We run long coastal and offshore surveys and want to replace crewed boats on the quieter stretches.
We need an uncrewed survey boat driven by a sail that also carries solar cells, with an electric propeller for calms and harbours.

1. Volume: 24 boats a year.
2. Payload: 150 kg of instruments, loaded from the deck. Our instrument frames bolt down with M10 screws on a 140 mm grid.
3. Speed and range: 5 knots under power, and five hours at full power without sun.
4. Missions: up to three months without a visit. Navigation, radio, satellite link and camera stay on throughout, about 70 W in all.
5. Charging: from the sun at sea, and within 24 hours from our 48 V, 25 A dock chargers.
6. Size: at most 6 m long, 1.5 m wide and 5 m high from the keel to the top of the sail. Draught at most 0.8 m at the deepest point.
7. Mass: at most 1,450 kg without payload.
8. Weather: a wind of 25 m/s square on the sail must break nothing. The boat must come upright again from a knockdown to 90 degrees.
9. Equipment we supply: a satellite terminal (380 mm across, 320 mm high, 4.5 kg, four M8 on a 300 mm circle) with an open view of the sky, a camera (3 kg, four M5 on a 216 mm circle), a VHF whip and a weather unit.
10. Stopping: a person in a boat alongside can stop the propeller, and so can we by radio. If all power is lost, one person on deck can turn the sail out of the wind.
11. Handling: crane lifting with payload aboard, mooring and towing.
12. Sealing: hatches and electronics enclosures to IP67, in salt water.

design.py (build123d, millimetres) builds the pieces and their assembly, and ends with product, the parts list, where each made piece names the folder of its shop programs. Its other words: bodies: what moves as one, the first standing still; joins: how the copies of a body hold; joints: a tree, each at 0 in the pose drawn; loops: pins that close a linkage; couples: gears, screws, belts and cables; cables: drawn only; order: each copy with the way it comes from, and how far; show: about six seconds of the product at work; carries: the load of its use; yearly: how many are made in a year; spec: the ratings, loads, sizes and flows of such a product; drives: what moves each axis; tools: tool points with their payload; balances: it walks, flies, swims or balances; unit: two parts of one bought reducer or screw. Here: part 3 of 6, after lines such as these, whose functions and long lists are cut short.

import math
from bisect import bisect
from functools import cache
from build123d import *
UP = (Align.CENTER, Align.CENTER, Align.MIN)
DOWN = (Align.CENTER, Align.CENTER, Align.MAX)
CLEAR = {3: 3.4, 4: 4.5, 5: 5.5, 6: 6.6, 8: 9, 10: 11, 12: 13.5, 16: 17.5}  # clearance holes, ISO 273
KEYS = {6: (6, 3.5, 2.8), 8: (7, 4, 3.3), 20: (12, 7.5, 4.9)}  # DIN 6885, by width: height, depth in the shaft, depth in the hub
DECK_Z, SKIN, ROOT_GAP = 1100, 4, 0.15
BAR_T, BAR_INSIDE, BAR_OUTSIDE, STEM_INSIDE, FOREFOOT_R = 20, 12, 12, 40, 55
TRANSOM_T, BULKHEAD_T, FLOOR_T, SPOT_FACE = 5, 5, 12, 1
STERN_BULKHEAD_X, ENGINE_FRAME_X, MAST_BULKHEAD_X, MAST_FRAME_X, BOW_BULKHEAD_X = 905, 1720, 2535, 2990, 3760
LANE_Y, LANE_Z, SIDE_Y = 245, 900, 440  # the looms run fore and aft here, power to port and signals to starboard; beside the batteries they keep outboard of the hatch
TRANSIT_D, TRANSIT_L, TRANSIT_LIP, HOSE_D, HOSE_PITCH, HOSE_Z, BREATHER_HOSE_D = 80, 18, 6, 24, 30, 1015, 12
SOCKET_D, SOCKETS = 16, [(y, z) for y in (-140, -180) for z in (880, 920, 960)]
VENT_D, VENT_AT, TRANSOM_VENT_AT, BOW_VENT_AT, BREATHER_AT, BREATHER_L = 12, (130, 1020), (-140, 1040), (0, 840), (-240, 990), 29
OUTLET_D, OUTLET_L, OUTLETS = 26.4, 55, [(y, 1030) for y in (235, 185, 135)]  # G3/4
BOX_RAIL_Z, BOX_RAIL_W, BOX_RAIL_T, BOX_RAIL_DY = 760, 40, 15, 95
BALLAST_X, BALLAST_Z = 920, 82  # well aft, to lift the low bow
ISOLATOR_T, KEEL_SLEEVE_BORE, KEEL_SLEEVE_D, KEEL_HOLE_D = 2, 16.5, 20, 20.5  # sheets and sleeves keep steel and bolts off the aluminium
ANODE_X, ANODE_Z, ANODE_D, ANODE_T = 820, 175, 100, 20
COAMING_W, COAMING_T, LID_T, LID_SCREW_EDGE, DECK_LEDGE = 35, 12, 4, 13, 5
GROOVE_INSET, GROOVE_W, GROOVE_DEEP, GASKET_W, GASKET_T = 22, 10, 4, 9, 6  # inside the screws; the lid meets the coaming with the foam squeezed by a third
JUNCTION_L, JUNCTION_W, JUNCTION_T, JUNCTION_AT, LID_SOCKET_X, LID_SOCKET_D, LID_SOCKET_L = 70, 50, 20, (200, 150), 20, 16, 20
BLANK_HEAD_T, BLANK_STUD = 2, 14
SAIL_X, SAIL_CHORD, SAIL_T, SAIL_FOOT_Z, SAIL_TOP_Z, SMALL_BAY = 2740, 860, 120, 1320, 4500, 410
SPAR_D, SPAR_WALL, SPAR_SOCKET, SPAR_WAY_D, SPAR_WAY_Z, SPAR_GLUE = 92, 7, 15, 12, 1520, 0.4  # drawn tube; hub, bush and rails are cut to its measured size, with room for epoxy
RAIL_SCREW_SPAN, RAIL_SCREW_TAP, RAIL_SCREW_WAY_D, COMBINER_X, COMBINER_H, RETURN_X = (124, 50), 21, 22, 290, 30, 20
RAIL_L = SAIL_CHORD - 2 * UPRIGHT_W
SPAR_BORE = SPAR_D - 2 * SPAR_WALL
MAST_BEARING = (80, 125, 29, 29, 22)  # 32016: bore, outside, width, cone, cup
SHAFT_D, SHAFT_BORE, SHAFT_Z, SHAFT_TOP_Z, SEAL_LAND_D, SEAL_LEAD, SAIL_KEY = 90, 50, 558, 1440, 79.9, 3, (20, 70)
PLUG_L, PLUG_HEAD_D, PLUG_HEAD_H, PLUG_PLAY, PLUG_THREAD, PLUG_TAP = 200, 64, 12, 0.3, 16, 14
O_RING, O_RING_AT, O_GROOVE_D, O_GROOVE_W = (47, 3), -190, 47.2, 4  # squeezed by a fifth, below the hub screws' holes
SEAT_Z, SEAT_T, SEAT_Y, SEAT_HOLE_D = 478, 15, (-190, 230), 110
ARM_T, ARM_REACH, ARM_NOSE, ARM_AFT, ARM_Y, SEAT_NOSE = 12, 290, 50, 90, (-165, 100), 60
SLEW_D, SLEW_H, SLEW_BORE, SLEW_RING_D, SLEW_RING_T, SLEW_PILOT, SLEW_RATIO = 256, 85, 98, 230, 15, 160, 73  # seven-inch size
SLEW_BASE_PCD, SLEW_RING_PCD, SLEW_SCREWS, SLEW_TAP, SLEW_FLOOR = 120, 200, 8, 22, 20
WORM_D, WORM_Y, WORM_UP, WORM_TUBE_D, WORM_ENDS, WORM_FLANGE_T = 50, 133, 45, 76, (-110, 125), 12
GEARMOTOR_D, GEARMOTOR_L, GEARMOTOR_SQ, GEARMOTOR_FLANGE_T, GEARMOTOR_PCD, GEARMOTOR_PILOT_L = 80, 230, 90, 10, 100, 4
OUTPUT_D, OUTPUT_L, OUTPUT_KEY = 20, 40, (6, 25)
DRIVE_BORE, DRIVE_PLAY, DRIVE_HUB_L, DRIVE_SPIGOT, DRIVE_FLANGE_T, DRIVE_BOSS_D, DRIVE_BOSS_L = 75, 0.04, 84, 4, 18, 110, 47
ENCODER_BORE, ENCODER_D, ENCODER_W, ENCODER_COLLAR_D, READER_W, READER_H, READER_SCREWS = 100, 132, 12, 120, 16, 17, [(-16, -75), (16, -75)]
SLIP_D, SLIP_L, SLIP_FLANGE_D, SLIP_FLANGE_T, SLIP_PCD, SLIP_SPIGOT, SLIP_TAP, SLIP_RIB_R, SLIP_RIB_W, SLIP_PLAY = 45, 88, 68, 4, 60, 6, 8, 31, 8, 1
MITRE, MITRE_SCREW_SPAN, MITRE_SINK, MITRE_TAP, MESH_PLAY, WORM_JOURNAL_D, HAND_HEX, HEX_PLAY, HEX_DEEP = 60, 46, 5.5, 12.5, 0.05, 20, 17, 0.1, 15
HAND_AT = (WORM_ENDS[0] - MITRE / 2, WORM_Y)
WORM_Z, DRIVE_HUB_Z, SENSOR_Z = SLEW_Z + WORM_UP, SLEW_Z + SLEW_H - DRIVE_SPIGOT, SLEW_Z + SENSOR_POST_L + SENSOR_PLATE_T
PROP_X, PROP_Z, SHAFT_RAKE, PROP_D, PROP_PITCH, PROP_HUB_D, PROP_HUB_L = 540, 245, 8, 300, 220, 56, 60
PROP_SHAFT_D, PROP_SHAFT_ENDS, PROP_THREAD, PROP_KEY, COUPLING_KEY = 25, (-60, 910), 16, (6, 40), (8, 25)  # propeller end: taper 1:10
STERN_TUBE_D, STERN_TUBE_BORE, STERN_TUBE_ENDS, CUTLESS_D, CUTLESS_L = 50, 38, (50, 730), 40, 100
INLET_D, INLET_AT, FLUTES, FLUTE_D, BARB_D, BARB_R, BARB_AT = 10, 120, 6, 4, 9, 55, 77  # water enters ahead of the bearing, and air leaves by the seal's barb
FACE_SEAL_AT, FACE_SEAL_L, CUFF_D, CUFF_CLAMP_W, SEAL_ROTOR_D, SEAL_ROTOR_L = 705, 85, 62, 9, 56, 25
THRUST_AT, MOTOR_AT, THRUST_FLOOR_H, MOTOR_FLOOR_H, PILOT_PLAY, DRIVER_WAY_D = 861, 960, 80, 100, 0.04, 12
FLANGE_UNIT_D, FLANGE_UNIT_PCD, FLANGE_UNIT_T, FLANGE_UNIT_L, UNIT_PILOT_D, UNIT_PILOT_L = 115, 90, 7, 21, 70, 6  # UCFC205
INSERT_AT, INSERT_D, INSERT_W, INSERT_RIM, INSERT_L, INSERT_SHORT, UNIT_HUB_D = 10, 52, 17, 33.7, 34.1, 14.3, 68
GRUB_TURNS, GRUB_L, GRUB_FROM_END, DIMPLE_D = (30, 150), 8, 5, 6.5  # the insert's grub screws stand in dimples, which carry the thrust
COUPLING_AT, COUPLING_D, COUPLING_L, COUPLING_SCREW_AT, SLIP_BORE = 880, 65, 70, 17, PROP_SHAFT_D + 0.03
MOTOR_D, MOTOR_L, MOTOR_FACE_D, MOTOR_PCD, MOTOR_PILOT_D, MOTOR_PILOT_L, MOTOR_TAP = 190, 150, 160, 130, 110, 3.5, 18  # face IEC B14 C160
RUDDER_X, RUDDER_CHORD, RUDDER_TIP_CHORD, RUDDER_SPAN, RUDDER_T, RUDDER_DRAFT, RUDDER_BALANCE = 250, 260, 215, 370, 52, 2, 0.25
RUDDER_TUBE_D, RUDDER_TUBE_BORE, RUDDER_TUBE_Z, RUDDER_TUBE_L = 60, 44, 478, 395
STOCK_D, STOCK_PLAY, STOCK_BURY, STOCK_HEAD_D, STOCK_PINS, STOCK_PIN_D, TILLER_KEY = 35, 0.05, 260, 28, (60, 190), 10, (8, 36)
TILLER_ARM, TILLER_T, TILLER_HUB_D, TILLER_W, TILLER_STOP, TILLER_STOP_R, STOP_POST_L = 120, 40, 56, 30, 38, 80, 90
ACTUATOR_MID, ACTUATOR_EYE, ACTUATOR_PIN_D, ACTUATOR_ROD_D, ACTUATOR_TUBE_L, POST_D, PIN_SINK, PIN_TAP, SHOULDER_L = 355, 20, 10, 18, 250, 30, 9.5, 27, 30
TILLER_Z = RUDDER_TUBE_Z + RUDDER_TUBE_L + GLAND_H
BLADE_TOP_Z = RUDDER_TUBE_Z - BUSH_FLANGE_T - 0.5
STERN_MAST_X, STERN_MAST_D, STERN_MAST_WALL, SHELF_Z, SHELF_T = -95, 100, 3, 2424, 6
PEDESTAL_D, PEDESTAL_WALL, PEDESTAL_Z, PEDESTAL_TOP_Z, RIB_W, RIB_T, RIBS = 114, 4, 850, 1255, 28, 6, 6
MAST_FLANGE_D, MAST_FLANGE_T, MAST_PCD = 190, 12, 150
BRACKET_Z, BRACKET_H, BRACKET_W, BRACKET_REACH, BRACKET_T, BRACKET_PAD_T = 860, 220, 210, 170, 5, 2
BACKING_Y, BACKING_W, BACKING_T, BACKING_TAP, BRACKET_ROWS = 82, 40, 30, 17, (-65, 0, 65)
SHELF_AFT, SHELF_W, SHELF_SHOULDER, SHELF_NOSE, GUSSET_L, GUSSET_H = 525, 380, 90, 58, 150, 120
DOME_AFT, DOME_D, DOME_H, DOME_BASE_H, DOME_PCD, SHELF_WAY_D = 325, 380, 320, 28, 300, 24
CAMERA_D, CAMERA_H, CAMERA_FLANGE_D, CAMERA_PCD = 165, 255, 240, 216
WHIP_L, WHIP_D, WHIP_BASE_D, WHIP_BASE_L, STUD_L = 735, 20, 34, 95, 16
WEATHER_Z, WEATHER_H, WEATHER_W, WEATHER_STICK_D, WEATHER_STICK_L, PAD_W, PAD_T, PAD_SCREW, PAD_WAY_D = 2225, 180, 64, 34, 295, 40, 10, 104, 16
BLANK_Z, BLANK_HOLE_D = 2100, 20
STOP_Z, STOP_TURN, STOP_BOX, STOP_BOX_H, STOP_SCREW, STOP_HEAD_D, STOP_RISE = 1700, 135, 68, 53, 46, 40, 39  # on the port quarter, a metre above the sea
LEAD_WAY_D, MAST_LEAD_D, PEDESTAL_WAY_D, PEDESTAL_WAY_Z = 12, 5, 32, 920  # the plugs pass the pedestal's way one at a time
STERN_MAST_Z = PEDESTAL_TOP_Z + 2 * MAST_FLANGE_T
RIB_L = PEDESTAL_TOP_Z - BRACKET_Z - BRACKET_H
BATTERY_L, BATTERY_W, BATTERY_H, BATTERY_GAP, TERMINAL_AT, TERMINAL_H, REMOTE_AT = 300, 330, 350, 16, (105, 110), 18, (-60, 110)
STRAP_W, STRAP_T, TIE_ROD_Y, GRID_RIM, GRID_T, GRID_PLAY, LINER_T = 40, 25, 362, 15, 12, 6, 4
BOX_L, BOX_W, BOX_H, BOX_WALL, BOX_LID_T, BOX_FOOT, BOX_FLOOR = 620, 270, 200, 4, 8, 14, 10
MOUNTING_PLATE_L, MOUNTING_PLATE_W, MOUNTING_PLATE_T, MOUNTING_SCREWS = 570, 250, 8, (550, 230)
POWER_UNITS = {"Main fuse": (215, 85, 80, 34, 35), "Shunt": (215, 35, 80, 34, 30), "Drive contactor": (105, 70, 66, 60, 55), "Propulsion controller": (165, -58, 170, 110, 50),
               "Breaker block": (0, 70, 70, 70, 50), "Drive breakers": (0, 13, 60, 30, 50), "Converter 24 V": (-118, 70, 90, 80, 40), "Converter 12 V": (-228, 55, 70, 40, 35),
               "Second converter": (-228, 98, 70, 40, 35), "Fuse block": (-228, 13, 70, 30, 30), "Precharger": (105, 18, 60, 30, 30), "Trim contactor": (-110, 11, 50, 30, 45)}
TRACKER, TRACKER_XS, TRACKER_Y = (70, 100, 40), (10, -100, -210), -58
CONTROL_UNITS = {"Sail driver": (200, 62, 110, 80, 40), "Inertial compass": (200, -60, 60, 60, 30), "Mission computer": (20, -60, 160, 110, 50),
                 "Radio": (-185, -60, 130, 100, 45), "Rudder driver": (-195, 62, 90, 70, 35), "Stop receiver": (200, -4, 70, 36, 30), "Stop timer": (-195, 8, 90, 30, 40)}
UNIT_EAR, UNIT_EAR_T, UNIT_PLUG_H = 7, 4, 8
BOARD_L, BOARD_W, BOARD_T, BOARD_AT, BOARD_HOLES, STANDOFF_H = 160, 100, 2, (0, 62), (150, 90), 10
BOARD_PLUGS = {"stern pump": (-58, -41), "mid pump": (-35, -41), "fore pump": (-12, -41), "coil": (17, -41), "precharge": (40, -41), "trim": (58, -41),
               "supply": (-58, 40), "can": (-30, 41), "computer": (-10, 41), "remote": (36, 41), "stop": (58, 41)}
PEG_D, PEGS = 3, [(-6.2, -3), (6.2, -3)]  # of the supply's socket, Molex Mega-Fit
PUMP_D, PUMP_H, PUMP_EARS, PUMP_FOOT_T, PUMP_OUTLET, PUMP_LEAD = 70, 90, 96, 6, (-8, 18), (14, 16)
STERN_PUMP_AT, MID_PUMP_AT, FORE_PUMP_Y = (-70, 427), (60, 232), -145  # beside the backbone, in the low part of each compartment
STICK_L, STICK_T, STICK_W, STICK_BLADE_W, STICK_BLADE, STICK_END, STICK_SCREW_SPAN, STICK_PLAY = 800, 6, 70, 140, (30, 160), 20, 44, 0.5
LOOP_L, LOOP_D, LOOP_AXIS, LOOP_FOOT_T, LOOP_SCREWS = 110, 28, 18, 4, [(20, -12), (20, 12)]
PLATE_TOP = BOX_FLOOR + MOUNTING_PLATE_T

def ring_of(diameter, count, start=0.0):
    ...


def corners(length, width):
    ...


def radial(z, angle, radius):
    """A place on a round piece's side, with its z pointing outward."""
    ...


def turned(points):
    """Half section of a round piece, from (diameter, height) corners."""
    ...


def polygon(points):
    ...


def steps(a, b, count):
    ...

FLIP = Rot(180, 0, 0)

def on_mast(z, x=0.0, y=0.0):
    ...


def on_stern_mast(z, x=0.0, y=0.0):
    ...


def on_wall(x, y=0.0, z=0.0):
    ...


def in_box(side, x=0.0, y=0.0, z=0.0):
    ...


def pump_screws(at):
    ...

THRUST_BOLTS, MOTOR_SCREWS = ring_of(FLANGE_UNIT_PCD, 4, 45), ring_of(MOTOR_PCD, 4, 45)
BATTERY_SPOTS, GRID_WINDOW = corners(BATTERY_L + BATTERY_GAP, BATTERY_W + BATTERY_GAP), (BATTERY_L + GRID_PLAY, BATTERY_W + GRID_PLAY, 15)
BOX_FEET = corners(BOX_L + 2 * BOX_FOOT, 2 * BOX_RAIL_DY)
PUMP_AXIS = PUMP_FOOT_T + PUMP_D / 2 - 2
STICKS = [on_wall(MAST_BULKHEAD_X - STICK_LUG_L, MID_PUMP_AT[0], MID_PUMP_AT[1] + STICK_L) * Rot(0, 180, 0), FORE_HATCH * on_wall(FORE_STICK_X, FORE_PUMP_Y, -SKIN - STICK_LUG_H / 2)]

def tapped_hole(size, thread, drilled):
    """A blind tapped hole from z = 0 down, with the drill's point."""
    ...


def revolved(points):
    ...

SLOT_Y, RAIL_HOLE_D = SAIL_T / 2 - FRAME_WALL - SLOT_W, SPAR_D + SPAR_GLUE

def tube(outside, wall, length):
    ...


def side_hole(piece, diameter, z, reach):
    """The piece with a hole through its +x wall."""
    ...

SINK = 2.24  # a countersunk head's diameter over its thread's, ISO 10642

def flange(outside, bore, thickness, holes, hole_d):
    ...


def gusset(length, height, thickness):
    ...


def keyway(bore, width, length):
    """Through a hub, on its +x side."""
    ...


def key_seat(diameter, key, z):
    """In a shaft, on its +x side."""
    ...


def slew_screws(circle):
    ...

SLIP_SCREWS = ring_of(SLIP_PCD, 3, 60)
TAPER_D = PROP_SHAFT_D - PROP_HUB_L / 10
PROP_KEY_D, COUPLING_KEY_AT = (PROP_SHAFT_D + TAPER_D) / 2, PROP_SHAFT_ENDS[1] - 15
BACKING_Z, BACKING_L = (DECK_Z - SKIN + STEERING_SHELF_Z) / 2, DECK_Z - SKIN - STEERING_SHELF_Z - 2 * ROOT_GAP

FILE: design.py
BACKING_HOLES = [(0, BRACKET_Z + BRACKET_H / 2 + z - BACKING_Z, -BACKING_T / 2) for z in BRACKET_ROWS]

def make_backing_bar():
    """Stands from the steering shelf to the deck. It is welded all round and its threads are blind, so no bolt hole opens into the hull."""
    hole = tapped_hole(10, BACKING_TAP, BACKING_TAP + 5)
    with BuildPart() as bar:
        Box(BACKING_W, BACKING_L, BACKING_T)
        with Locations(*[Pos(*spot) * FLIP for spot in BACKING_HOLES]):
            add(hole, mode=Mode.SUBTRACT)
    return bar.part


def make_pedestal_tube():
    return side_hole(tube(PEDESTAL_D, PEDESTAL_WALL, PEDESTAL_TOP_Z - PEDESTAL_Z), PEDESTAL_WAY_D, PEDESTAL_WAY_Z - PEDESTAL_Z, PEDESTAL_D)


def make_pedestal_rib():
    with BuildPart() as rib:
        Box(RIB_W, RIB_L - 2 * ROOT_GAP, RIB_T, align=UP)
    return rib.part


def mast_bolts():
    return ring_of(MAST_PCD, RIBS)


def make_pedestal_flange():
    return flange(MAST_FLANGE_D, STERN_MAST_D - 20, MAST_FLANGE_T, mast_bolts(), 10)


def make_mast_flange():
    return flange(MAST_FLANGE_D, STERN_MAST_D - 20, MAST_FLANGE_T, mast_bolts(), CLEAR[10])


DOME_LEAD_Z, CAMERA_LEAD_Z, GUSSET_Y = SHELF_Z - 55, SHELF_Z - CAMERA_H + 35, 20
MAST_WAYS = [(PAD_WAY_D, 0, WEATHER_Z), (LEAD_WAY_D, 180, DOME_LEAD_Z), (LEAD_WAY_D, 180, CAMERA_LEAD_Z), (PAD_WAY_D, STOP_TURN, STOP_Z), (BLANK_HOLE_D, -90, BLANK_Z)]  # diameter, bearing, height


def make_stern_mast():
    """The leads leave through a hole behind each pad and two on the aft side; a spare way to starboard is blanked."""
    blank = tube(STERN_MAST_D, STERN_MAST_WALL, SHELF_Z - STERN_MAST_Z)
    with BuildPart() as mast:
        add(blank)
        for diameter, turn, z in MAST_WAYS:
            with Locations(radial(z - STERN_MAST_Z, turn, 0)):
                Cylinder(diameter / 2, STERN_MAST_D, align=UP, mode=Mode.SUBTRACT)
    return mast.part


DOME_SCREWS = [(x - DOME_AFT, y) for x, y in ring_of(DOME_PCD, 4, 45)]
CAMERA_SCREWS = [(x - DOME_AFT, y) for x, y in ring_of(CAMERA_PCD, 4, 45)]
DOME_WAY = (-DOME_AFT + CAMERA_FLANGE_D / 2 + 20, 0)


def make_dome_shelf():
    half = [(-SHELF_AFT, SHELF_W / 2), (-SHELF_SHOULDER, SHELF_W / 2), (SHELF_NOSE, SHELF_NOSE - 14)]
    face = polygon(half + [(x, -y) for x, y in reversed(half)])
    face = face.fillet_2d(20, face.vertices())
    with BuildPart() as shelf:
        extrude(face, amount=SHELF_T)
        Hole(CLEAR[16] / 2)
        with Locations(*DOME_SCREWS):
            Hole(CLEAR[8] / 2)
        with Locations(*CAMERA_SCREWS):
            Hole(5 / 2)
        with Locations(DOME_WAY):
            Hole(SHELF_WAY_D / 2)
    return shelf.part


def make_whip_boss():
    return tube(WHIP_BASE_D, (WHIP_BASE_D - 16) / 2, STUD_L)


def make_shelf_gusset():
    return gusset(GUSSET_L, GUSSET_H, SHELF_T)


def pad_screws(reach):
    return [(0, -reach), (0, reach)]


def mast_pad(reach):
    with BuildPart() as pad:
        Box(PAD_W, 2 * reach + 24, PAD_T, align=UP)
        Hole(PAD_WAY_D / 2)
        with Locations(*pad_screws(reach)):
            Hole(6 / 2)
    return pad.part


def make_weather_pad():
    return mast_pad(PAD_SCREW)


def make_stop_pad():
    return mast_pad(STOP_SCREW)


# ================================================================ Electrics
def make_battery_strap():
    with BuildPart() as strap:
        Box(STRAP_W, 2 * TIE_ROD_Y + STRAP_W, STRAP_T)
        with Locations((0, -TIE_ROD_Y), (0, TIE_ROD_Y)):
            Hole(CLEAR[8] / 2)
    return strap.part


def ears(x, y, length, *_):
    return [(x + k * (length / 2 + UNIT_EAR), y) for k in (-1, 1)]


POWER_SCREWS = [p for unit in [*POWER_UNITS.values(), *[(x, TRACKER_Y, *TRACKER) for x in TRACKER_XS]] for p in ears(*unit)]
CONTROL_SCREWS = [p for unit in CONTROL_UNITS.values() for p in ears(*unit)]
STANDOFFS = [(BOARD_AT[0] + x, BOARD_AT[1] + y) for x, y in corners(*BOARD_HOLES)]


def mounting_plate(m4, m3=()):
    with BuildPart() as plate:
        with BuildSketch():
            RectangleRounded(MOUNTING_PLATE_L, MOUNTING_PLATE_W, 6)
        extrude(amount=MOUNTING_PLATE_T)
        for spots, size in ((corners(*MOUNTING_SCREWS), CLEAR[5]), (m4, 4), (m3, 3)):
            if spots:
                with Locations(*spots):
                    Hole(size / 2)
    return plate.part


def make_power_plate():
    """Lies on the box's floor with its whole face, in heat paste."""
    return mounting_plate(POWER_SCREWS)


def make_control_plate():
    return mounting_plate(CONTROL_SCREWS, STANDOFFS)


def make_autopilot_board():
    with BuildPart() as board:
        Box(BOARD_L, BOARD_W, BOARD_T, align=UP)
        with Locations(*corners(*BOARD_HOLES)):
            Hole(3.2 / 2)
        with Locations(BOARD_PLUGS["supply"]), Locations(*PEGS):
            Hole(PEG_D / 2)
    return board.part


# ================================================================ Standard parts
HEAD_D = {3: 5.5, 4: 7, 5: 8.5, 6: 10, 8: 13, 10: 16, 12: 18, 16: 24}  # ISO 4762; from M8 also the width across a hexagon's flats


def socketed(points, top, size):
    section = turned(points)
    with BuildPart() as screw:
        revolve(section, Axis.Z)
        with BuildSketch(Plane.XY.offset(top)):
            RegularPolygon(0.38 * size, 6, major_radius=False)
        extrude(amount=-0.4 * size, mode=Mode.SUBTRACT)
    return screw.part


def shank(size, length):
    return [(0, -length), (size - 1, -length), (size, 0.5 - length)]


@cache
def cap_screw(size, length):
    return socketed([*shank(size, length), (size, 0), (HEAD_D[size], 0), (HEAD_D[size], 0.9 * size), (0.9 * HEAD_D[size], size), (0, size)], size, size)


@cache
def button_screw(length):
    return socketed([*shank(6, length), (6, 0), (10.5, 0), (10.5, 0.6), (8.6, 2.1), (5.6, 3.3), (0, 3.3)], 3.3, 5.2)


@cache
def countersunk_screw(size, length):
    return socketed([*shank(size, length), (size, -0.62 * size), (SINK * size, 0), (0, 0)], 0, 0.9 * size)


@cache
def make_shoulder_screw():
    return socketed([*shank(8, SHOULDER_L + 13), (8, -SHOULDER_L), (ACTUATOR_PIN_D - 0.04, -SHOULDER_L), (ACTUATOR_PIN_D - 0.04, 0), (16, 0), (16, 7), (0, 7)], 7, 7)


@cache
def set_screw(size, length, pointed=False):
    section = turned([*([(0, -length), (size, 0.3 * size - length)] if pointed else shank(size, length)), (size, 0), (0, 0)])
    with BuildPart() as screw:
        revolve(section, Axis.Z)
        with BuildSketch():
            RegularPolygon(size / 4, 6, major_radius=False)
        extrude(amount=-0.39 * length, mode=Mode.SUBTRACT)
    return screw.part


def hexagon(flats, height, bore=0.0, stud=None):
    with BuildPart() as piece:
        with BuildSketch():
            RegularPolygon(flats / 2, 6, major_radius=False)
        extrude(amount=height)
        if bore:
            Hole(bore / 2)
        if stud:
            Cylinder(stud[0] / 2, stud[1], align=DOWN)
    return piece.part


@cache
def make_foot_bolt():
    return hexagon(18, 7.5, stud=(12, 45))


@cache
def lock_nut(size):
    height, collar = {8: (6.8, 2.4), 12: (10.8, 3.6), 16: (14.8, 4.8)}[size]
    body = hexagon(HEAD_D[size], height)
    with BuildPart() as locking:
        add(body)
        with Locations((0, 0, height)):
            Cone(0.47 * HEAD_D[size], 0.4 * HEAD_D[size], collar, align=UP)
        Hole(size / 2)
    return locking.part


def make_breather_barb():
    body, tail = hexagon(17, 5, stud=(VENT_D, 9)), turned([(0, 5), (7.5, 5), *[corner for z in steps(11, BREATHER_L, 3)[:-1] for corner in ((7.5, z), (BARB_D, z))], (7.5, BREATHER_L), (0, BREATHER_L)])
    with BuildPart() as barb:
        add(body)
        revolve(tail, Axis.Z)
        Hole(5.5 / 2)
    return barb.part


def make_grease_nipple():
    """DIN 71412 A, M6."""
    head = turned([(0, 3), (6, 3), (4.9, 4.4), (4.9, 5.8), (6.5, 6.8), (6.5, 7.9), (3.2, 10.5), (0, 10.5)])
    with BuildPart() as nipple:
        Cylinder(6 / 2, 5.5, align=DOWN)
        chamfer(nipple.edges().group_by(Axis.Z)[0], 0.6)
        with BuildSketch():
            RegularPolygon(7 / 2, 6, major_radius=False, rotation=30)
        extrude(amount=3)
        revolve(head, Axis.Z)
        with Locations((0, 0, 10.5)):
            Cylinder(1, 1, mode=Mode.SUBTRACT)
            with Locations((0, 0, -0.9)):
                Sphere(0.9)
        with Locations((0, 0, 3)):
            Cylinder(1.25, 8.5, align=DOWN, mode=Mode.SUBTRACT)
    return nipple.part


def make_o_ring():
    with BuildPart() as seal:
        Torus(sum(O_RING) / 2, O_RING[1] / 2)
    return seal.part


def make_spring_pin():
    """Slotted; drawn as its hole has closed it."""
    section = turned([(6, 0), (8.6, 0), (STOCK_PIN_D + 0.04, 2), (STOCK_PIN_D + 0.04, 48), (8.6, 50), (6, 50)])
    with BuildPart() as spring:
        revolve(section, Axis.Z)
        Box(STOCK_PIN_D, 1, 50, align=(Align.MIN, Align.CENTER, Align.MIN), mode=Mode.SUBTRACT)
    return spring.part


@cache
def ring(bore, outside, length):
    return tube(outside, (outside - bore) / 2, length)


@cache
def pin(diameter, length):
    return revolved([(0, 0), (diameter - 2, 0), (diameter, 1), (diameter, length - 1), (diameter - 2, length), (0, length)])


@cache
def key(size):
    with BuildPart() as piece:
        with BuildSketch():
            SlotOverall(size[1], size[0])
        extrude(amount=KEYS[size[0]][0])
    return piece.part


# The taper roller bearing's inside: count and lean of the rollers, angle of the cup, corner radius of both rings
ROLLERS, ROLLER_LEAN, RACEWAY, RING_CORNER = 26, 14.5, 16, 1.5
ROLLER_REACH = (MAST_BEARING[0] + MAST_BEARING[1]) / 4 / math.sin(math.radians(ROLLER_LEAN))
ROLLER_APEX = MAST_BEARING[2] - 0.53 * MAST_BEARING[3] - ROLLER_REACH * math.cos(math.radians(ROLLER_LEAN))


@cache
def make_mast_cup():
    _, outside, _, _, width = MAST_BEARING
    slope = math.tan(math.radians(RACEWAY))
    with BuildPart() as cup:
        Cylinder(outside / 2, width, align=UP)
        fillet(cup.edges().filter_by(GeomType.CIRCLE).sort_by(Axis.Z)[0], RING_CORNER)
        Cone(0.04 - ROLLER_APEX * slope, 0.04 + (width - ROLLER_APEX) * slope, width, align=UP, mode=Mode.SUBTRACT)
    return cup.part


@cache
def make_mast_cone():
    """The inner ring with its rollers and their cage."""
    bore, outside, height, width, _ = MAST_BEARING
    lean, apex, reach = ROLLER_LEAN, ROLLER_APEX, ROLLER_REACH
    taper = math.tan(math.radians(RACEWAY - lean))
    roller = 2 * reach * taper
    slope, length = math.tan(math.radians(2 * lean - RACEWAY)), 0.68 * width
    low, high = height - 0.87 * width, height - 0.19 * width
    r_low, r_high = (low - apex) * slope + 0.05, (high - apex) * slope + 0.05
    cage, flare = (bore + outside) / 4 + 0.2 * roller, 0.41 * width * math.tan(math.radians(lean))
    with BuildPart() as cone:
        with Locations((0, 0, (low + high) / 2)):
            Cone(cage - flare, cage + flare, 0.82 * width)
            Cone(cage - flare - 0.12 * roller, cage + flare - 0.12 * roller, 0.82 * width, mode=Mode.SUBTRACT)
        with Locations(*[Rot(0, 0, 360 * k / ROLLERS) * Pos(0, 0, apex) * Rot(0, lean, 0) * Pos(0, 0, reach) for k in range(ROLLERS)]):
            Cone((reach - length / 2) * taper, (reach + length / 2) * taper, length)
        with BuildSketch(Plane.XZ):
            Polygon((bore / 2, height - width), (r_low + 0.12 * roller, height - width), (r_low + 0.12 * roller, low), (r_low, low), (r_high, high),
                    (r_high + 0.35 * roller, high), (r_high + 0.35 * roller, height), (bore / 2, height), align=None)
        revolve(axis=Axis.Z)
        fillet(cone.edges().filter_by(GeomType.CIRCLE).group_by(Axis.Z)[-1].sort_by(SortBy.RADIUS)[0], RING_CORNER)
    return cone.part


@cache
def lip_seal(shaft, outside, width):
    return revolved([(shaft + 3, 0), (outside, 0), (outside, width), (outside - 3, width), (outside - 3, 1.5), (shaft + 5, 1.5), (shaft + 4, width - 1), (shaft + 1, width - 1), (shaft, width - 2), (shaft, width - 3)])


@cache
def make_tie_rod():
    return revolved([(0, 0), (8, 0), (8, -TIE_ROD_L), (0, -TIE_ROD_L)])


STANDOFF_STUD = {3: 6, 6: 10}


@cache
def standoff(size, flats, length):
    body = hexagon(flats, length, stud=(size, STANDOFF_STUD[size]))
    with BuildPart() as post:
        add(body)
        with Locations((0, 0, length)):
            Hole(size / 2, 2 * size + 1)
    return post.part


# ================================================================ Bought units
TIE_ROD_L, OUTPUT_BURY, CARRIER_D, CARRIER_T, MOTOR_SHAFT_AT = 400, 20, 50, 8, PROP_SHAFT_ENDS[1] + 5
WHEEL_D, WORM_L, OUTPUT_KEY_AT = 2 * WORM_Y - WORM_D - 1, WORM_ENDS[1] - WORM_ENDS[0] - 15, OUTPUT_L - OUTPUT_KEY[1] / 2 - 3
GEARMOTOR_SCREWS, MITRE_SCREWS, WORM_TUBE_L = ring_of(GEARMOTOR_PCD, 4, 45), corners(MITRE_SCREW_SPAN, MITRE_SCREW_SPAN), WORM_ENDS[1] - WORM_ENDS[0]


def make_slew_housing():
    """Stands on z = 0; its worm lies along x, with the motor's flange forward and its hexagon end aft."""
    rim = SLEW_H - SLEW_RING_T - 0.5
    room = turned([(0, rim), (SLEW_PILOT - 0.1, rim), (SLEW_PILOT - 0.1, SLEW_FLOOR - 0.05), (WHEEL_D + 0.6, SLEW_FLOOR - 0.05), (WHEEL_D + 0.6, rim), (SLEW_RING_D + 2, rim), (SLEW_RING_D + 2, SLEW_H), (0, SLEW_H)])
    with BuildPart() as housing:
        Cylinder(SLEW_D / 2, rim, align=UP)
        with Locations(Pos(WORM_ENDS[1], WORM_Y, WORM_UP) * Rot(0, 90, 0)):
            Cylinder(WORM_TUBE_D / 2, WORM_TUBE_L, align=DOWN)
            Box(GEARMOTOR_SQ, GEARMOTOR_SQ, WORM_FLANGE_T, align=DOWN)
            Cylinder(WORM_D / 2 + 0.05, WORM_L + 0.1, align=DOWN, mode=Mode.SUBTRACT)
            with Locations(*GEARMOTOR_SCREWS):
                Cylinder(8 / 2, WORM_FLANGE_T, align=DOWN, mode=Mode.SUBTRACT)
            Cylinder(WORM_JOURNAL_D / 2 + 0.05, WORM_TUBE_L, align=DOWN, mode=Mode.SUBTRACT)
            with Locations(*[(x, y, -WORM_TUBE_L) for x, y in MITRE_SCREWS]):
                Cylinder(5 / 2, MITRE_TAP, align=UP, mode=Mode.SUBTRACT)
        revolve(room, Axis.Z, mode=Mode.SUBTRACT)
        Hole(SLEW_BORE / 2)
        with Locations(*slew_screws(SLEW_BASE_PCD)):
            Cylinder(10 / 2, SLEW_TAP, align=UP, mode=Mode.SUBTRACT)
    return housing.part


def make_slew_ring():
    section = turned([(SLEW_PILOT, SLEW_FLOOR), (WHEEL_D, SLEW_FLOOR), (WHEEL_D, SLEW_H - SLEW_RING_T), (SLEW_RING_D, SLEW_H - SLEW_RING_T), (SLEW_RING_D, SLEW_H), (SLEW_PILOT, SLEW_H)])
    with BuildPart() as wheel:
        revolve(section, Axis.Z)
        with Locations((0, 0, SLEW_H)), Locations(*slew_screws(SLEW_RING_PCD)):
            Hole(10 / 2, SLEW_TAP)
    return wheel.part


def make_slew_worm():
    """Drawn from the motor's flange."""
    start = GEARMOTOR_PILOT_L + 1
    section = turned([(OUTPUT_D + 1, start), (WORM_D, start), (WORM_D, WORM_L), (WORM_JOURNAL_D, WORM_L), (WORM_JOURNAL_D, WORM_TUBE_L - 1), (0, WORM_TUBE_L - 1),
                      (0, OUTPUT_L + 2), (OUTPUT_D, OUTPUT_L + 2), (OUTPUT_D, start + 0.5)])
    end = Pos(0, 0, WORM_TUBE_L - 1) * hexagon(HAND_HEX, HEX_DEEP)
    with BuildPart() as worm:
        revolve(section, Axis.Z)
        add(end)
        add(keyway(OUTPUT_D, OUTPUT_KEY[0], OUTPUT_L + 2), mode=Mode.SUBTRACT)
    return worm.part


def mitre_wheel_section(play):
    """From the gearbox's middle out to its face; the teeth are drawn as their pitch cone"""
    return turned([(0, 10 + MESH_PLAY - play), (20 + 2 * play, 10 + MESH_PLAY - play), (36 + 2 * play, 18 + MESH_PLAY - play), (36 + 2 * play, 21 + play), (26 + 2 * play, 21 + play), (26 + 2 * play, MITRE / 2), (0, MITRE / 2)])


def make_mitre_case():
    """One wheel looks along +x, the other up."""
    room = Solid.revolve(mitre_wheel_section(0.05), 360, Axis.Z)
    with BuildPart() as case:
        Box(MITRE, MITRE, MITRE)
        with Locations(Location(), Rot(0, 90, 0)):
            add(room, mode=Mode.SUBTRACT)
        with Locations(Rot(0, -90, 0) * Pos(0, 0, MITRE / 2)), Locations(*MITRE_SCREWS):
            CounterBoreHole(CLEAR[5] / 2, 5, MITRE_SINK, MITRE)
    return case.part


def make_mitre_wheel():
    section, socket = mitre_wheel_section(0), Pos(0, 0, MITRE / 2 - HEX_DEEP) * hexagon(HAND_HEX + HEX_PLAY, HEX_DEEP)
    with BuildPart() as wheel:
        revolve(section, Axis.Z)
        add(socket, mode=Mode.SUBTRACT)
    return wheel.part


def slip_core(play):
    """The rotor's outline inside the stator, from the top down."""
    return [(d + 2 * play, z) for d, z in ((20, -SLIP_FLANGE_T - 0.5), (20, -12 + play), (30, -12 + play), (30, 12 - SLIP_L - play))] + [(0, 12 - SLIP_L - play)]


def make_slip_rotor():
    """Its flange lies under the shaft's end, at z = 0."""
    spigot = SHAFT_BORE - PLUG_PLAY
    section = turned([(0, SLIP_SPIGOT), (spigot - 2, SLIP_SPIGOT), (spigot, SLIP_SPIGOT - 1), (spigot, 0), (SLIP_FLANGE_D, 0), (SLIP_FLANGE_D, -SLIP_FLANGE_T), (20, -SLIP_FLANGE_T), *slip_core(0)[1:]])
    with BuildPart() as rotor:
        revolve(section, Axis.Z)
        with Locations(*SLIP_SCREWS):
            Hole(CLEAR[4] / 2)
    return rotor.part


SLIP_END = -SLIP_FLANGE_T - SLIP_L


def make_slip_stator():
    """Its rib slides into the torque arm's notch as the cartridge is lowered."""
    section = turned([(0, SLIP_END), (SLIP_D - 8, SLIP_END), (SLIP_D, SLIP_END + 6), (SLIP_D, -SLIP_FLANGE_T - 0.5), *slip_core(0.05)])
    rib = Plane.XZ * polygon([(SLIP_D / 2 - 2, SLIP_END + 4), (SLIP_RIB_R, SLIP_END + 10), (SLIP_RIB_R, SLIP_END + 34), (SLIP_D / 2 - 2, SLIP_END + 34)])
    with BuildPart() as stator:
        revolve(section, Axis.Z)
        extrude(rib, amount=SLIP_RIB_W / 2, both=True)
    return stator.part


def make_gearmotor():
    section = turned([(0, -GEARMOTOR_L), (GEARMOTOR_D - 10, -GEARMOTOR_L), (GEARMOTOR_D - 4, 4 - GEARMOTOR_L), (GEARMOTOR_D - 4, -100), (GEARMOTOR_D, -100), (GEARMOTOR_D, 0),
                      (WORM_D, 0), (WORM_D, GEARMOTOR_PILOT_L), (0, GEARMOTOR_PILOT_L)])
    with BuildPart() as motor:
        revolve(section, Axis.Z)
        Box(GEARMOTOR_SQ, GEARMOTOR_SQ, GEARMOTOR_FLANGE_T, align=DOWN)
        with Locations(*GEARMOTOR_SCREWS):
            Hole(CLEAR[8] / 2)
        with Locations((0, 0, -OUTPUT_BURY)):
            Cylinder(OUTPUT_D / 2 + 0.05, OUTPUT_L, align=UP, mode=Mode.SUBTRACT)
            Cylinder(CARRIER_D / 2 + 0.05, CARRIER_T + 0.05, align=UP, mode=Mode.SUBTRACT)
        with Locations((0, GEARMOTOR_D / 2, 30 - GEARMOTOR_L)):
            Box(24, 20, 30)
    return motor.part


def make_gearmotor_shaft():
    blank, seat = Pos(0, 0, -OUTPUT_BURY) * pin(OUTPUT_D - DRIVE_PLAY, OUTPUT_BURY + OUTPUT_L), key_seat(OUTPUT_D, OUTPUT_KEY, OUTPUT_KEY_AT)
    with BuildPart() as shaft:
        add(blank)
        with Locations((0, 0, -OUTPUT_BURY)):
            Cylinder(CARRIER_D / 2, CARRIER_T, align=UP)
        add(seat, mode=Mode.SUBTRACT)
    return shaft.part


ENCODER_SCREWS = [radial(1.5 * ENCODER_W, turn, ENCODER_BORE / 2) for turn in (90, 180)]


def make_encoder_ring():
    rim = revolved([(ENCODER_BORE, 0), (ENCODER_D, 0), (ENCODER_D, ENCODER_W), (ENCODER_COLLAR_D, ENCODER_W), (ENCODER_COLLAR_D, 2 * ENCODER_W), (ENCODER_BORE, 2 * ENCODER_W)])
    return with_set_screws(rim, ENCODER_SCREWS, 5)


def make_encoder_reader():
    with BuildPart() as reader:
        with Locations((0, -ENCODER_D / 2 - 1)):
            Box(44, READER_W, READER_H, align=(Align.CENTER, Align.MAX, Align.MIN))
        with Locations(*READER_SCREWS):
            Hole(CLEAR[4] / 2)
    return reader.part


def make_sail_combiner():
    with BuildPart() as box:
        with BuildSketch():
            RectangleRounded(JUNCTION_L, JUNCTION_W, 5)
        extrude(amount=COMBINER_H)
    return box.part


def make_propeller():
    """Three blades, right-handed, on a hub with the shaft's 1:10 taper."""
    hub = turned([(TAPER_D, -PROP_HUB_L / 2), (PROP_HUB_D - 12, -PROP_HUB_L / 2), (PROP_HUB_D, -8), (PROP_HUB_D, PROP_HUB_L / 2), (PROP_SHAFT_D, PROP_HUB_L / 2)])
    sections = []
    for radius, chord, thick in ((20, 42, 12), (50, 66, 9), (80, 92, 7), (110, 96, 5), (135, 68, 3.5), (PROP_D / 2, 22, 2)):
        pitch_angle = math.degrees(math.atan(PROP_PITCH / (2 * math.pi * max(radius, 35))))
        sections.append(Plane.YZ.offset(radius) * Rot(0, 0, pitch_angle) * Face(Wire(Edge.make_ellipse(chord / 2, thick / 2))))
    with BuildPart() as blade:
        loft(sections)
    with BuildPart() as propeller:
        revolve(hub, Axis.Z)
        for angle in (60, 180, 300):
            add(Rot(0, 0, angle) * blade.part)
        add(Pos(0, 0, -PROP_HUB_L / 2) * keyway(PROP_KEY_D, PROP_KEY[0], PROP_HUB_L), mode=Mode.SUBTRACT)
    return propeller.part


def make_stern_bearing():
    bore = PROP_SHAFT_D + 0.15
    blank = ring(bore, CUTLESS_D - 0.1, CUTLESS_L)
    with BuildPart() as liner:
        add(blank)
        with Locations(*ring_of(bore, FLUTES)):
            Hole(FLUTE_D / 2)
    return liner.part


def make_face_seal():
    lap = STERN_TUBE_ENDS[1] - FACE_SEAL_AT
    bellows = [(66 - 8 * (k % 2), lap + 4 + 6 * k) for k in range(7)]
    section = turned([(STERN_TUBE_D - 1.5, 0), (CUFF_D, 0), (CUFF_D, lap), *bellows, (SEAL_ROTOR_D, BARB_AT - 8), (SEAL_ROTOR_D, FACE_SEAL_L), (PROP_SHAFT_D + 3, FACE_SEAL_L), (PROP_SHAFT_D + 3, lap), (STERN_TUBE_D - 1.5, lap)])
    with BuildPart() as seal:
        revolve(section, Axis.Z)
        with Locations(radial(BARB_AT, 90, BARB_R)):
            Cylinder(BARB_D / 2, BARB_R - PROP_SHAFT_D, align=DOWN)
            Cylinder(BARB_D / 2 - 2, BARB_R, align=DOWN, mode=Mode.SUBTRACT)
    return seal.part


def make_cuff_clamp():
    with BuildPart() as clamp:
        Cylinder(CUFF_D / 2 + 0.3, CUFF_CLAMP_W, align=UP)
        with Locations((0, CUFF_D / 2 + 4)):
            Box(22, 10, CUFF_CLAMP_W, align=UP)
        Hole(CUFF_D / 2 - 0.5)
    return clamp.part


# Set screws' holes, from the shaft's surface outward
ROTOR_SCREWS = [radial(SEAL_ROTOR_L / 2, turn, PROP_SHAFT_D / 2) for turn in (45, 135)]
INSERT_SCREWS = [radial(INSERT_L - GRUB_FROM_END, -turn, PROP_SHAFT_D / 2) for turn in GRUB_TURNS]
COUPLING_SCREWS = [radial(z, 90, PROP_SHAFT_D / 2) for z in (COUPLING_SCREW_AT, COUPLING_L - COUPLING_SCREW_AT)]


def with_set_screws(hub, places, size):
    with BuildPart() as drilled:
        add(hub)
        with Locations(*[place * Pos(0, 0, -2) for place in places]):
            Cylinder(size / 2, COUPLING_D / 2, align=UP, mode=Mode.SUBTRACT)
    return drilled.part


def make_seal_rotor():
    return with_set_screws(ring(SLIP_BORE, SEAL_ROTOR_D, SEAL_ROTOR_L), ROTOR_SCREWS, 6)


def make_flange_unit():
    with BuildPart() as housing:
        Cylinder(FLANGE_UNIT_D / 2, FLANGE_UNIT_T, align=UP)
        fillet(housing.edges().group_by(Axis.Z)[-1], 1.5)
        Cylinder((UNIT_PILOT_D - PILOT_PLAY) / 2, UNIT_PILOT_L, align=DOWN)
        chamfer(housing.edges().group_by(Axis.Z)[0], 0.5)
        with Locations((0, 0, FLANGE_UNIT_T)):
            Cone(UNIT_HUB_D / 2 - 0.5, 0.46 * UNIT_HUB_D, FLANGE_UNIT_L - FLANGE_UNIT_T, align=UP)
        with Locations(Pos(0, 0, (FLANGE_UNIT_T + FLANGE_UNIT_L) / 2 + 1) * Rot(0, 0, -90) * Rot(0, 90, 0)):  # grease nipple
            Cylinder(3.5, UNIT_HUB_D / 2 + 4, align=UP)
            Cylinder(2.2, UNIT_HUB_D / 2 + 8, align=UP)
        with Locations((0, 0, INSERT_AT)):
            Sphere(INSERT_D / 2 + 0.05, mode=Mode.SUBTRACT)
        Hole(0.45 * INSERT_D)
        with Locations(*THRUST_BOLTS):
            Hole(12 / 2)
    return housing.part


def make_insert_outer():
    with BuildPart() as outer:
        Sphere(INSERT_D / 2)
        Cylinder(INSERT_D, INSERT_W, mode=Mode.INTERSECT)
        Hole(INSERT_RIM / 2 + 0.05)
        with Locations((0, 0, -INSERT_W / 2), (0, 0, INSERT_W / 2)):
            Cylinder(0.2 * INSERT_RIM + 0.3 * INSERT_D, 2.4, mode=Mode.SUBTRACT)
    return outer.part


def make_insert_inner():
    with BuildPart() as inner:
        Cylinder(INSERT_RIM / 2, INSERT_L, align=UP)
        chamfer(inner.edges().filter_by(GeomType.CIRCLE), 0.6)
        Hole(SLIP_BORE / 2)
    return with_set_screws(inner.part, INSERT_SCREWS, 6)


def make_coupling():
    section = turned([(SLIP_BORE, 0), (COUPLING_D, 0), (COUPLING_D, 25), (COUPLING_D - 4, 25), (COUPLING_D - 4, COUPLING_L - 25), (COUPLING_D, COUPLING_L - 25), (COUPLING_D, COUPLING_L), (SLIP_BORE, COUPLING_L)])
    with BuildPart() as coupling:
        revolve(section, Axis.Z)
        add(keyway(PROP_SHAFT_D, COUPLING_KEY[0], COUPLING_L), mode=Mode.SUBTRACT)
    return with_set_screws(coupling.part, COUPLING_SCREWS, 8)


MOTOR_BOX_AT, MOTOR_BOX_H, ROTOR_D, ROTOR_ENDS = 85, 25, 110, (25, 125)


def make_propulsion_motor():
    fins = [(MOTOR_D - 10 * (k // 2 % 2), 30 + 8 * ((k + 1) // 2)) for k in range(26)]
    pilot = MOTOR_PILOT_D - PILOT_PLAY
    face = [(PROP_SHAFT_D + 0.1, -MOTOR_PILOT_L), (pilot - 1, -MOTOR_PILOT_L), (pilot, 0.5 - MOTOR_PILOT_L), (pilot, 0), (MOTOR_FACE_D, 0), (MOTOR_FACE_D, 10), (MOTOR_D, 20)]
    section = turned([*face, *fins, (MOTOR_D - 20, MOTOR_L), (0, MOTOR_L), (0, ROTOR_ENDS[1] + 15), (PROP_SHAFT_D + 0.1, ROTOR_ENDS[1] + 15), (PROP_SHAFT_D + 0.1, ROTOR_ENDS[1] + 1),
                      (ROTOR_D + 2, ROTOR_ENDS[1] + 1), (ROTOR_D + 2, ROTOR_ENDS[0] - 1), (PROP_SHAFT_D + 0.1, ROTOR_ENDS[0] - 1)])
    with BuildPart() as motor:
        revolve(section, Axis.Z)
        with Locations(*MOTOR_SCREWS):
            Cylinder(8 / 2, MOTOR_TAP, align=UP, mode=Mode.SUBTRACT)
        with Locations((0, MOTOR_D / 2 + MOTOR_BOX_H, MOTOR_BOX_AT)):
            Box(70, MOTOR_BOX_H + 15, 60, align=(Align.CENTER, Align.MAX, Align.CENTER))
        with Locations((0, 0, MOTOR_L)), Locations(*ring_of(0.6 * MOTOR_D, 10)):
            Hole(12, 6)  # the fan's inlets
    return motor.part


MOTOR_KEY_AT = MOTOR_SHAFT_AT + 15 - MOTOR_AT


def make_propulsion_rotor():
    end = MOTOR_SHAFT_AT - MOTOR_AT
    section = turned([(0, end), (PROP_SHAFT_D - 2, end), (PROP_SHAFT_D, end + 1), (PROP_SHAFT_D, ROTOR_ENDS[0]), (ROTOR_D, ROTOR_ENDS[0]), (ROTOR_D, ROTOR_ENDS[1]), (PROP_SHAFT_D, ROTOR_ENDS[1]), (PROP_SHAFT_D, ROTOR_ENDS[1] + 15), (0, ROTOR_ENDS[1] + 15)])
    seat = key_seat(PROP_SHAFT_D, COUPLING_KEY, MOTOR_KEY_AT)
    with BuildPart() as rotor:
        revolve(section, Axis.Z)
        add(seat, mode=Mode.SUBTRACT)
    return rotor.part


def make_actuator_case():
    """Its eye lies on the z axis, its tube along -x."""
    with BuildPart() as case:
        Cylinder(12, ACTUATOR_EYE - 0.2)
        with Locations((-14, 0)):
            Box(24, 20, ACTUATOR_EYE - 0.2)
        with Locations((-42, 23)):
            Box(40, 94, 46)
        with Locations(Rot(0, -90, 0)):
            with Locations((0, 0, 40)):
                Cylinder(19, ACTUATOR_TUBE_L - 40, align=UP)
                Cylinder(ACTUATOR_ROD_D / 2 + 0.05, ACTUATOR_TUBE_L, align=UP, mode=Mode.SUBTRACT)
            with Locations((0, 46, 40)):
                Cylinder(22, 120, align=UP)
        Hole(ACTUATOR_PIN_D / 2 + 0.05)
    return case.part


def make_actuator_rod():
    with BuildPart() as rod:
        Cylinder(12, ACTUATOR_EYE - 0.2)
        with Locations(Rot(0, 90, 0)):
            Cylinder(ACTUATOR_ROD_D / 2, ACTUATOR_TUBE_L - 15, align=UP)
        Hole(ACTUATOR_PIN_D / 2 + 0.05)
    return rod.part

def make_dome():
    radius = DOME_D / 2
    with BuildPart() as dome:
        with BuildSketch(Plane.XZ):
            with BuildLine():
                Polyline((0, DOME_H), (0, 0), (radius - 22, 0), (radius - 14, DOME_BASE_H - 6), (radius + 2, DOME_BASE_H - 6), (radius + 2, DOME_BASE_H + 6), (radius, DOME_BASE_H + 8), (radius, DOME_H - radius))
                RadiusArc((radius, DOME_H - radius), (0, DOME_H), -radius)
            make_face()
        revolve(axis=Axis.Z)
        with Locations(*ring_of(DOME_PCD, 4, 45)):
            Cylinder(8 / 2, 16, align=UP, mode=Mode.SUBTRACT)
    return dome.part


CAMERA_FLANGE_T, WEATHER_BACK_T, WEATHER_RECESS = 6.5, 5, 3


def make_camera():
    section = turned([(0, 0), (CAMERA_FLANGE_D, 0), (CAMERA_FLANGE_D, -CAMERA_FLANGE_T), (CAMERA_PCD - 14, -CAMERA_FLANGE_T), (CAMERA_PCD - 16, -45), (CAMERA_D - 8, -85), (CAMERA_D, -CAMERA_H), (0, -CAMERA_H)])
    with BuildPart() as camera:
        revolve(section, Axis.Z)
        fillet(camera.edges().filter_by(GeomType.CIRCLE).sort_by(Axis.Z)[0], 25)
        with Locations(*ring_of(CAMERA_PCD, 4, 45)):
            Hole(CLEAR[5] / 2)
    return camera.part


def make_whip():
    return revolved([(0, -STUD_L), (16, -STUD_L), (16, 0), (WHIP_BASE_D, 0), (WHIP_BASE_D, WHIP_BASE_L - 10), (WHIP_D + 6, WHIP_BASE_L), (WHIP_D - 4, WHIP_L - 4), (WHIP_D - 10, WHIP_L), (0, WHIP_L)])


def make_weather_unit():
    """Its back lies on z = 0, and y is up."""
    with BuildPart() as unit:
        with BuildSketch(Plane.XZ), Locations((0, WEATHER_W / 2)):
            RectangleRounded(WEATHER_W, WEATHER_W, 14)
        extrude(amount=WEATHER_H / 2, both=True)
        Box(PAD_W - 10, 2 * PAD_SCREW + 24, WEATHER_BACK_T, align=UP)
        with Locations(*pad_screws(PAD_SCREW)):
            Cylinder(CLEAR[6] / 2, WEATHER_BACK_T, align=UP, mode=Mode.SUBTRACT)
        with Locations(Pos(0, WEATHER_H / 2, WEATHER_W / 2) * Rot(-90, 0, 0)):
            Cylinder(16 / 2, STUD_L + 2, align=DOWN, mode=Mode.SUBTRACT)
            Cylinder(PAD_WAY_D / 2 - 2, WEATHER_H / 2, align=DOWN, mode=Mode.SUBTRACT)  # the antenna's lead runs through
        Box(PAD_WAY_D - 4, 2 * PAD_WAY_D, WEATHER_W / 2 + 6, align=(Align.CENTER, Align.MIN, Align.MIN), mode=Mode.SUBTRACT)
        Cylinder(PAD_WAY_D / 2 + 3, WEATHER_RECESS, align=UP, mode=Mode.SUBTRACT)
    return unit.part


def make_stick_antenna():
    return revolved([(0, -STUD_L), (16, -STUD_L), (16, 0), (WEATHER_STICK_D, 0), (WEATHER_STICK_D, WEATHER_STICK_L - 20), (WEATHER_STICK_D - 14, WEATHER_STICK_L), (0, WEATHER_STICK_L)])


def tube_plug(outside, bore):
    """Its head lies on z = 0, and three soft ribs grip the bore."""
    ribs = [corner for z in (-3, -8, -13) for corner in ((bore - 1, z), (bore + 2, z), (bore - 1, z - 3))]
    return revolved([(0, 4), (outside, 4), (outside, 0), (bore - 1, 0), *ribs, (bore - 7, -16), (bore - 7, 0), (0, 0)])


def make_spar_plug():
    return tube_plug(SPAR_D, SPAR_BORE)


def make_pedestal_plug():
    """Fitted from below, and pierced for a drain."""
    blank = tube_plug(PEDESTAL_D, PEDESTAL_D - 2 * PEDESTAL_WALL)
    with BuildPart() as plug:
        add(blank)
        with Locations((-PEDESTAL_D / 3, 0)):
            Hole(6 / 2)
    return plug.part


CONNECTOR_STUD, PANEL_STUD, CONNECTOR_H, PANEL_DEEP, PANEL_NUT_T = 10, 15, 38, 47, 6


@cache
def connector(stud):
    """A socket with its plug screwed in."""
    return revolved([(0, -stud), (SOCKET_D, -stud), (SOCKET_D, 0), (22, 0), (22, 4), (19, 4), (19, 30), (12, CONNECTOR_H), (0, CONNECTOR_H)])


def capped_fitting(size):
    """A key switch or a socket for the transom, under its screw cap."""
    return revolved([(0, -PANEL_DEEP), (size - 2, -PANEL_DEEP), (size - 2, -PANEL_STUD), (size, -PANEL_STUD), (size, 0), (size + 12, 0), (size + 12, 4), (size + 8, 4), (size + 8, 16), (size + 4, 18), (0, 18)])


@cache
def make_anode():
    return revolved([(CLEAR[16], 0), (ANODE_D, 0), (ANODE_D, 6), (ANODE_D - 44, ANODE_T), (CLEAR[16], ANODE_T)])


def make_mast_grommet():
    hole, wall = LEAD_WAY_D, STERN_MAST_WALL
    return revolved([(hole - 4, 2), (hole + 4, 2), (hole + 4, 0), (hole, 0), (hole, -wall), (hole + 4, -wall), (hole + 4, -wall - 2), (hole - 4, -wall - 2)])


def make_mast_blank():
    hole, wall = BLANK_HOLE_D, STERN_MAST_WALL + 1
    return revolved([(0, 3), (hole + 2, 3), (hole + 6, 0), (hole, 0), (hole, -wall), (hole + 1.5, -wall), (hole - 1, -wall - 3), (0, -wall - 3)])


def bushing(hole, wall):
    """A grommet for a thick wall: it is pushed in from outside, and a barb springs out behind."""
    return revolved([(hole - 4, 2), (hole + 4, 2), (hole + 4, 0), (hole, 0), (hole, -wall), (hole + 1.5, -wall), (hole - 1, -wall - 3), (hole - 4, -wall - 3)])


def make_skin_fitting():
    barbs = [corner for z in steps(-30, -OUTLET_L, 3)[:-1] for corner in ((17.5, z), (20, z))]
    return revolved([(15, 5), (38, 5), (44, 2), (44, 0), (OUTLET_D, 0), (OUTLET_D, -22), (17.5, -22), *barbs, (17.5, -OUTLET_L), (15, -OUTLET_L)])


def make_vented_loop():
    """Its foot lies on z = 0 and the hose runs along y; the air valve on top breaks a siphon."""
    with BuildPart() as valve:
        with Locations((7, 0)):
            Box(38, 36, LOOP_FOOT_T, align=UP)
        Cylinder(LOOP_D / 2 - 4, LOOP_AXIS + 32, align=UP)
        with Locations(Pos(0, 0, LOOP_AXIS) * Rot(90, 0, 0)):
            Cylinder(LOOP_D / 2 - 1, 44)
            Cylinder(19 / 2, LOOP_L)
            Cylinder(15 / 2, LOOP_L, mode=Mode.SUBTRACT)
        with Locations(*LOOP_SCREWS):
            Hole(CLEAR[4] / 2)
    return valve.part


@cache
def deck_plug(size):
    """Its flat head seals on z = 0."""
    return socketed([*shank(size, BLANK_STUD), (size, 0), (size + 10, 0), (size + 10, 0.5), (size + 6, BLANK_HEAD_T), (0, BLANK_HEAD_T)], BLANK_HEAD_T, 13)


def make_stop_station():
    """Its back lies on z = 0; the shroud stands higher than the button."""
    with BuildPart() as station:
        with BuildSketch():
            RectangleRounded(STOP_BOX, STOP_BOX, 5)
        extrude(amount=STOP_BOX_H)
        with BuildSketch(Plane.XY.offset(STOP_BOX_H)):
            Circle(STOP_HEAD_D / 2 + 12)
            Circle(STOP_HEAD_D / 2 + 9, mode=Mode.SUBTRACT)
        extrude(amount=STOP_RISE + 3)
        Box(PAD_W - 10, 2 * STOP_SCREW + 24, WEATHER_BACK_T, align=UP)
        with Locations(*pad_screws(STOP_SCREW)):
            Hole(CLEAR[6] / 2)
        Cylinder(PAD_WAY_D / 2 + 3, WEATHER_RECESS, align=UP, mode=Mode.SUBTRACT)
    return station.part


def make_stop_button():
    return revolved([(0, 0), (29.5, 0), (29.5, 11), (22, 11), (22, 20), (STOP_HEAD_D, 20), (STOP_HEAD_D, STOP_RISE - 6), (STOP_HEAD_D - 8, STOP_RISE), (0, STOP_RISE)])


@cache
def make_battery():
    with BuildPart() as battery:
        with BuildSketch():
            RectangleRounded(BATTERY_L, BATTERY_W, 12)
        extrude(amount=BATTERY_H)
        with Locations(*[(k * TERMINAL_AT[0], TERMINAL_AT[1], BATTERY_H) for k in (-1, 1)]):
            Cylinder(18, TERMINAL_H, align=UP)
        with Locations((*REMOTE_AT, BATTERY_H)):
            Box(24, 12, UNIT_PLUG_H, align=UP)
        with Locations(*[(k * TERMINAL_AT[0], -30, BATTERY_H) for k in (-1, 1)]):
            Box(40, 130, 25, align=DOWN, mode=Mode.SUBTRACT)
    return battery.part


def make_battery_liner():
    """Stuck round a window of the grid, where it takes up the case's tolerance of 2 mm; drawn at its free thickness."""
    with BuildPart() as liner:
        with BuildSketch():
            RectangleRounded(*GRID_WINDOW)
            RectangleRounded(*[size - 2 * LINER_T for size in GRID_WINDOW[:2]], GRID_WINDOW[2] - LINER_T, mode=Mode.SUBTRACT)
        extrude(amount=GRID_T)
    return liner.part


BOX_LID_SCREWS, BOX_FOOT_T = corners(BOX_L - 20, BOX_W - 20), 6


@cache
def make_box():
    with BuildPart() as box:
        with BuildSketch():
            RectangleRounded(BOX_L, BOX_W, 10)
        extrude(amount=BOX_H)
        with BuildSketch(Plane.XY.offset(BOX_FLOOR)):
            RectangleRounded(BOX_L - 2 * BOX_WALL, BOX_W - 2 * BOX_WALL, 6)
            with Locations(*BOX_LID_SCREWS):
                Rectangle(14, 14, mode=Mode.SUBTRACT)
        extrude(amount=BOX_H, mode=Mode.SUBTRACT)
        with Locations(*[(x, y, BOX_FLOOR) for x, y in corners(*MOUNTING_SCREWS)]):
            Hole(5 / 2, BOX_FLOOR - 2)
        with Locations(*[(x, y, BOX_H) for x, y in BOX_LID_SCREWS]):
            Hole(5 / 2, 15)
        with Locations(*BOX_FEET):
            Box(2 * BOX_FOOT + 2, 28, BOX_FOOT_T, align=UP)
            Hole(CLEAR[6] / 2)
        with Locations(Pos(0, 0, LANE_Z - BOX_RAIL_Z) * Rot(0, 90, 0)):
            Hole(TRANSIT_D / 2)
    return box.part


@cache
def make_box_lid():
    with BuildPart() as lid:
        with BuildSketch():
            RectangleRounded(BOX_L, BOX_W, 10)
        extrude(amount=BOX_LID_T)
        Box(BOX_L - 40, BOX_W - 40, BOX_LID_T - BOX_WALL, align=UP, mode=Mode.SUBTRACT)
        with Locations(*BOX_LID_SCREWS):
            Hole(CLEAR[5] / 2)
    return lid.part


@cache
def electric_unit(length, width, height):
    """A cased unit with two ears, cooling grooves and a row of plugs on top."""
    with BuildPart() as unit:
        Box(length, width, height, align=UP)
        if width >= 70:
            with Locations(*[(0, k * width * f, height) for k in (-1, 1) for f in (0.3, 0.4)]):
                Box(length, 3, 6, align=DOWN, mode=Mode.SUBTRACT)
        Box(length + 4 * UNIT_EAR - 2, 20, UNIT_EAR_T, align=UP)
        with Locations((0, 0, height)):
            Box(length - 4, 16, UNIT_PLUG_H, align=UP)
        with Locations(*ears(0, 0, length)):
            Hole(CLEAR[4] / 2)
    return unit.part


def unit_at(side, x, y, *size):
    return in_box(side, x, y, PLATE_TOP) * electric_unit(*size)


@cache
def make_bilge_pump():
    """Its bracket lies on z = 0, and y is up."""
    with BuildPart() as pump:
        Box(PUMP_EARS + 14, 30, PUMP_FOOT_T, align=UP)
        with Locations(*pump_screws((0, 0))):
            Hole(CLEAR[4] / 2)
        with Locations(Pos(0, 0, PUMP_AXIS) * Rot(-90, 0, 0)):
            Cylinder(PUMP_D / 2, PUMP_H)
        with Locations(Pos(PUMP_OUTLET[0], PUMP_H / 2, PUMP_OUTLET[1]) * Rot(-90, 0, 0)):
            Cylinder(19 / 2, 20, align=UP)
    return pump.part


# ================================================================ Where things stand
LID_Z, GROOVE_Z = COAMING_T, COAMING_T - GROOVE_DEEP
SAIL_FACES = [Pos(0, k * SLOT_Y, 0) * Rot(-90 * k, 0, 0) for k in (-1, 1)]
UPRIGHTS = [on_mast(SAIL_FOOT_Z) * Rot(0, 0, a) * Pos(RAIL_L / 2, 0, 0) for a in (0, 180)]
BALLASTS = [Pos(BALLAST_X, k * (BAR_T / 2 + ISOLATOR_T), BALLAST_Z) * Rot(-90 * k, 0, 0) for k in (1, -1)]
KEEL_SLEEVE_L = BAR_T + 2 * ISOLATOR_T - 0.5
ANODES = [Pos(ANODE_X, k * BAR_T / 2, ANODE_Z) * Rot(-90 * k, 0, 0) for k in (1, -1)]
GEARMOTOR = Plane.YZ.location * Pos(WORM_Y, WORM_Z, SAIL_X + WORM_ENDS[1]) * Rot(0, 180, 0)
MITRE_BOX, TORQUE_BLOCK, GLAND = on_mast(WORM_Z, *HAND_AT), on_mast(SEAT_Z, ARM_REACH), Pos(RUDDER_X, 0, RUDDER_TUBE_Z + RUDDER_TUBE_L)
STOCK = Pos(RUDDER_X, 0, BLADE_TOP_Z) * Rot(0, 0, 90)
ACTUATOR_X, ACTUATOR_Z = RUDDER_X + ACTUATOR_MID, TILLER_Z + TILLER_T + ACTUATOR_EYE / 2
BRACKET = Plane((-TRANSOM_T - BRACKET_PAD_T, 0, BRACKET_Z + BRACKET_H / 2), x_dir=(0, -1, 0), z_dir=(-1, 0, 0)).location
PAD = on_wall(STERN_MAST_X + STERN_MAST_D / 2, 0, WEATHER_Z)
STOP_PAD = on_stern_mast(STOP_Z) * Rot(0, 0, STOP_TURN) * on_wall(STERN_MAST_D / 2)
PUMPS = [on_wall(STERN_BULKHEAD_X, *STERN_PUMP_AT) * Rot(0, 180, 0), *[stick * Pos(0, -STICK_L, STICK_T) for stick in STICKS]]
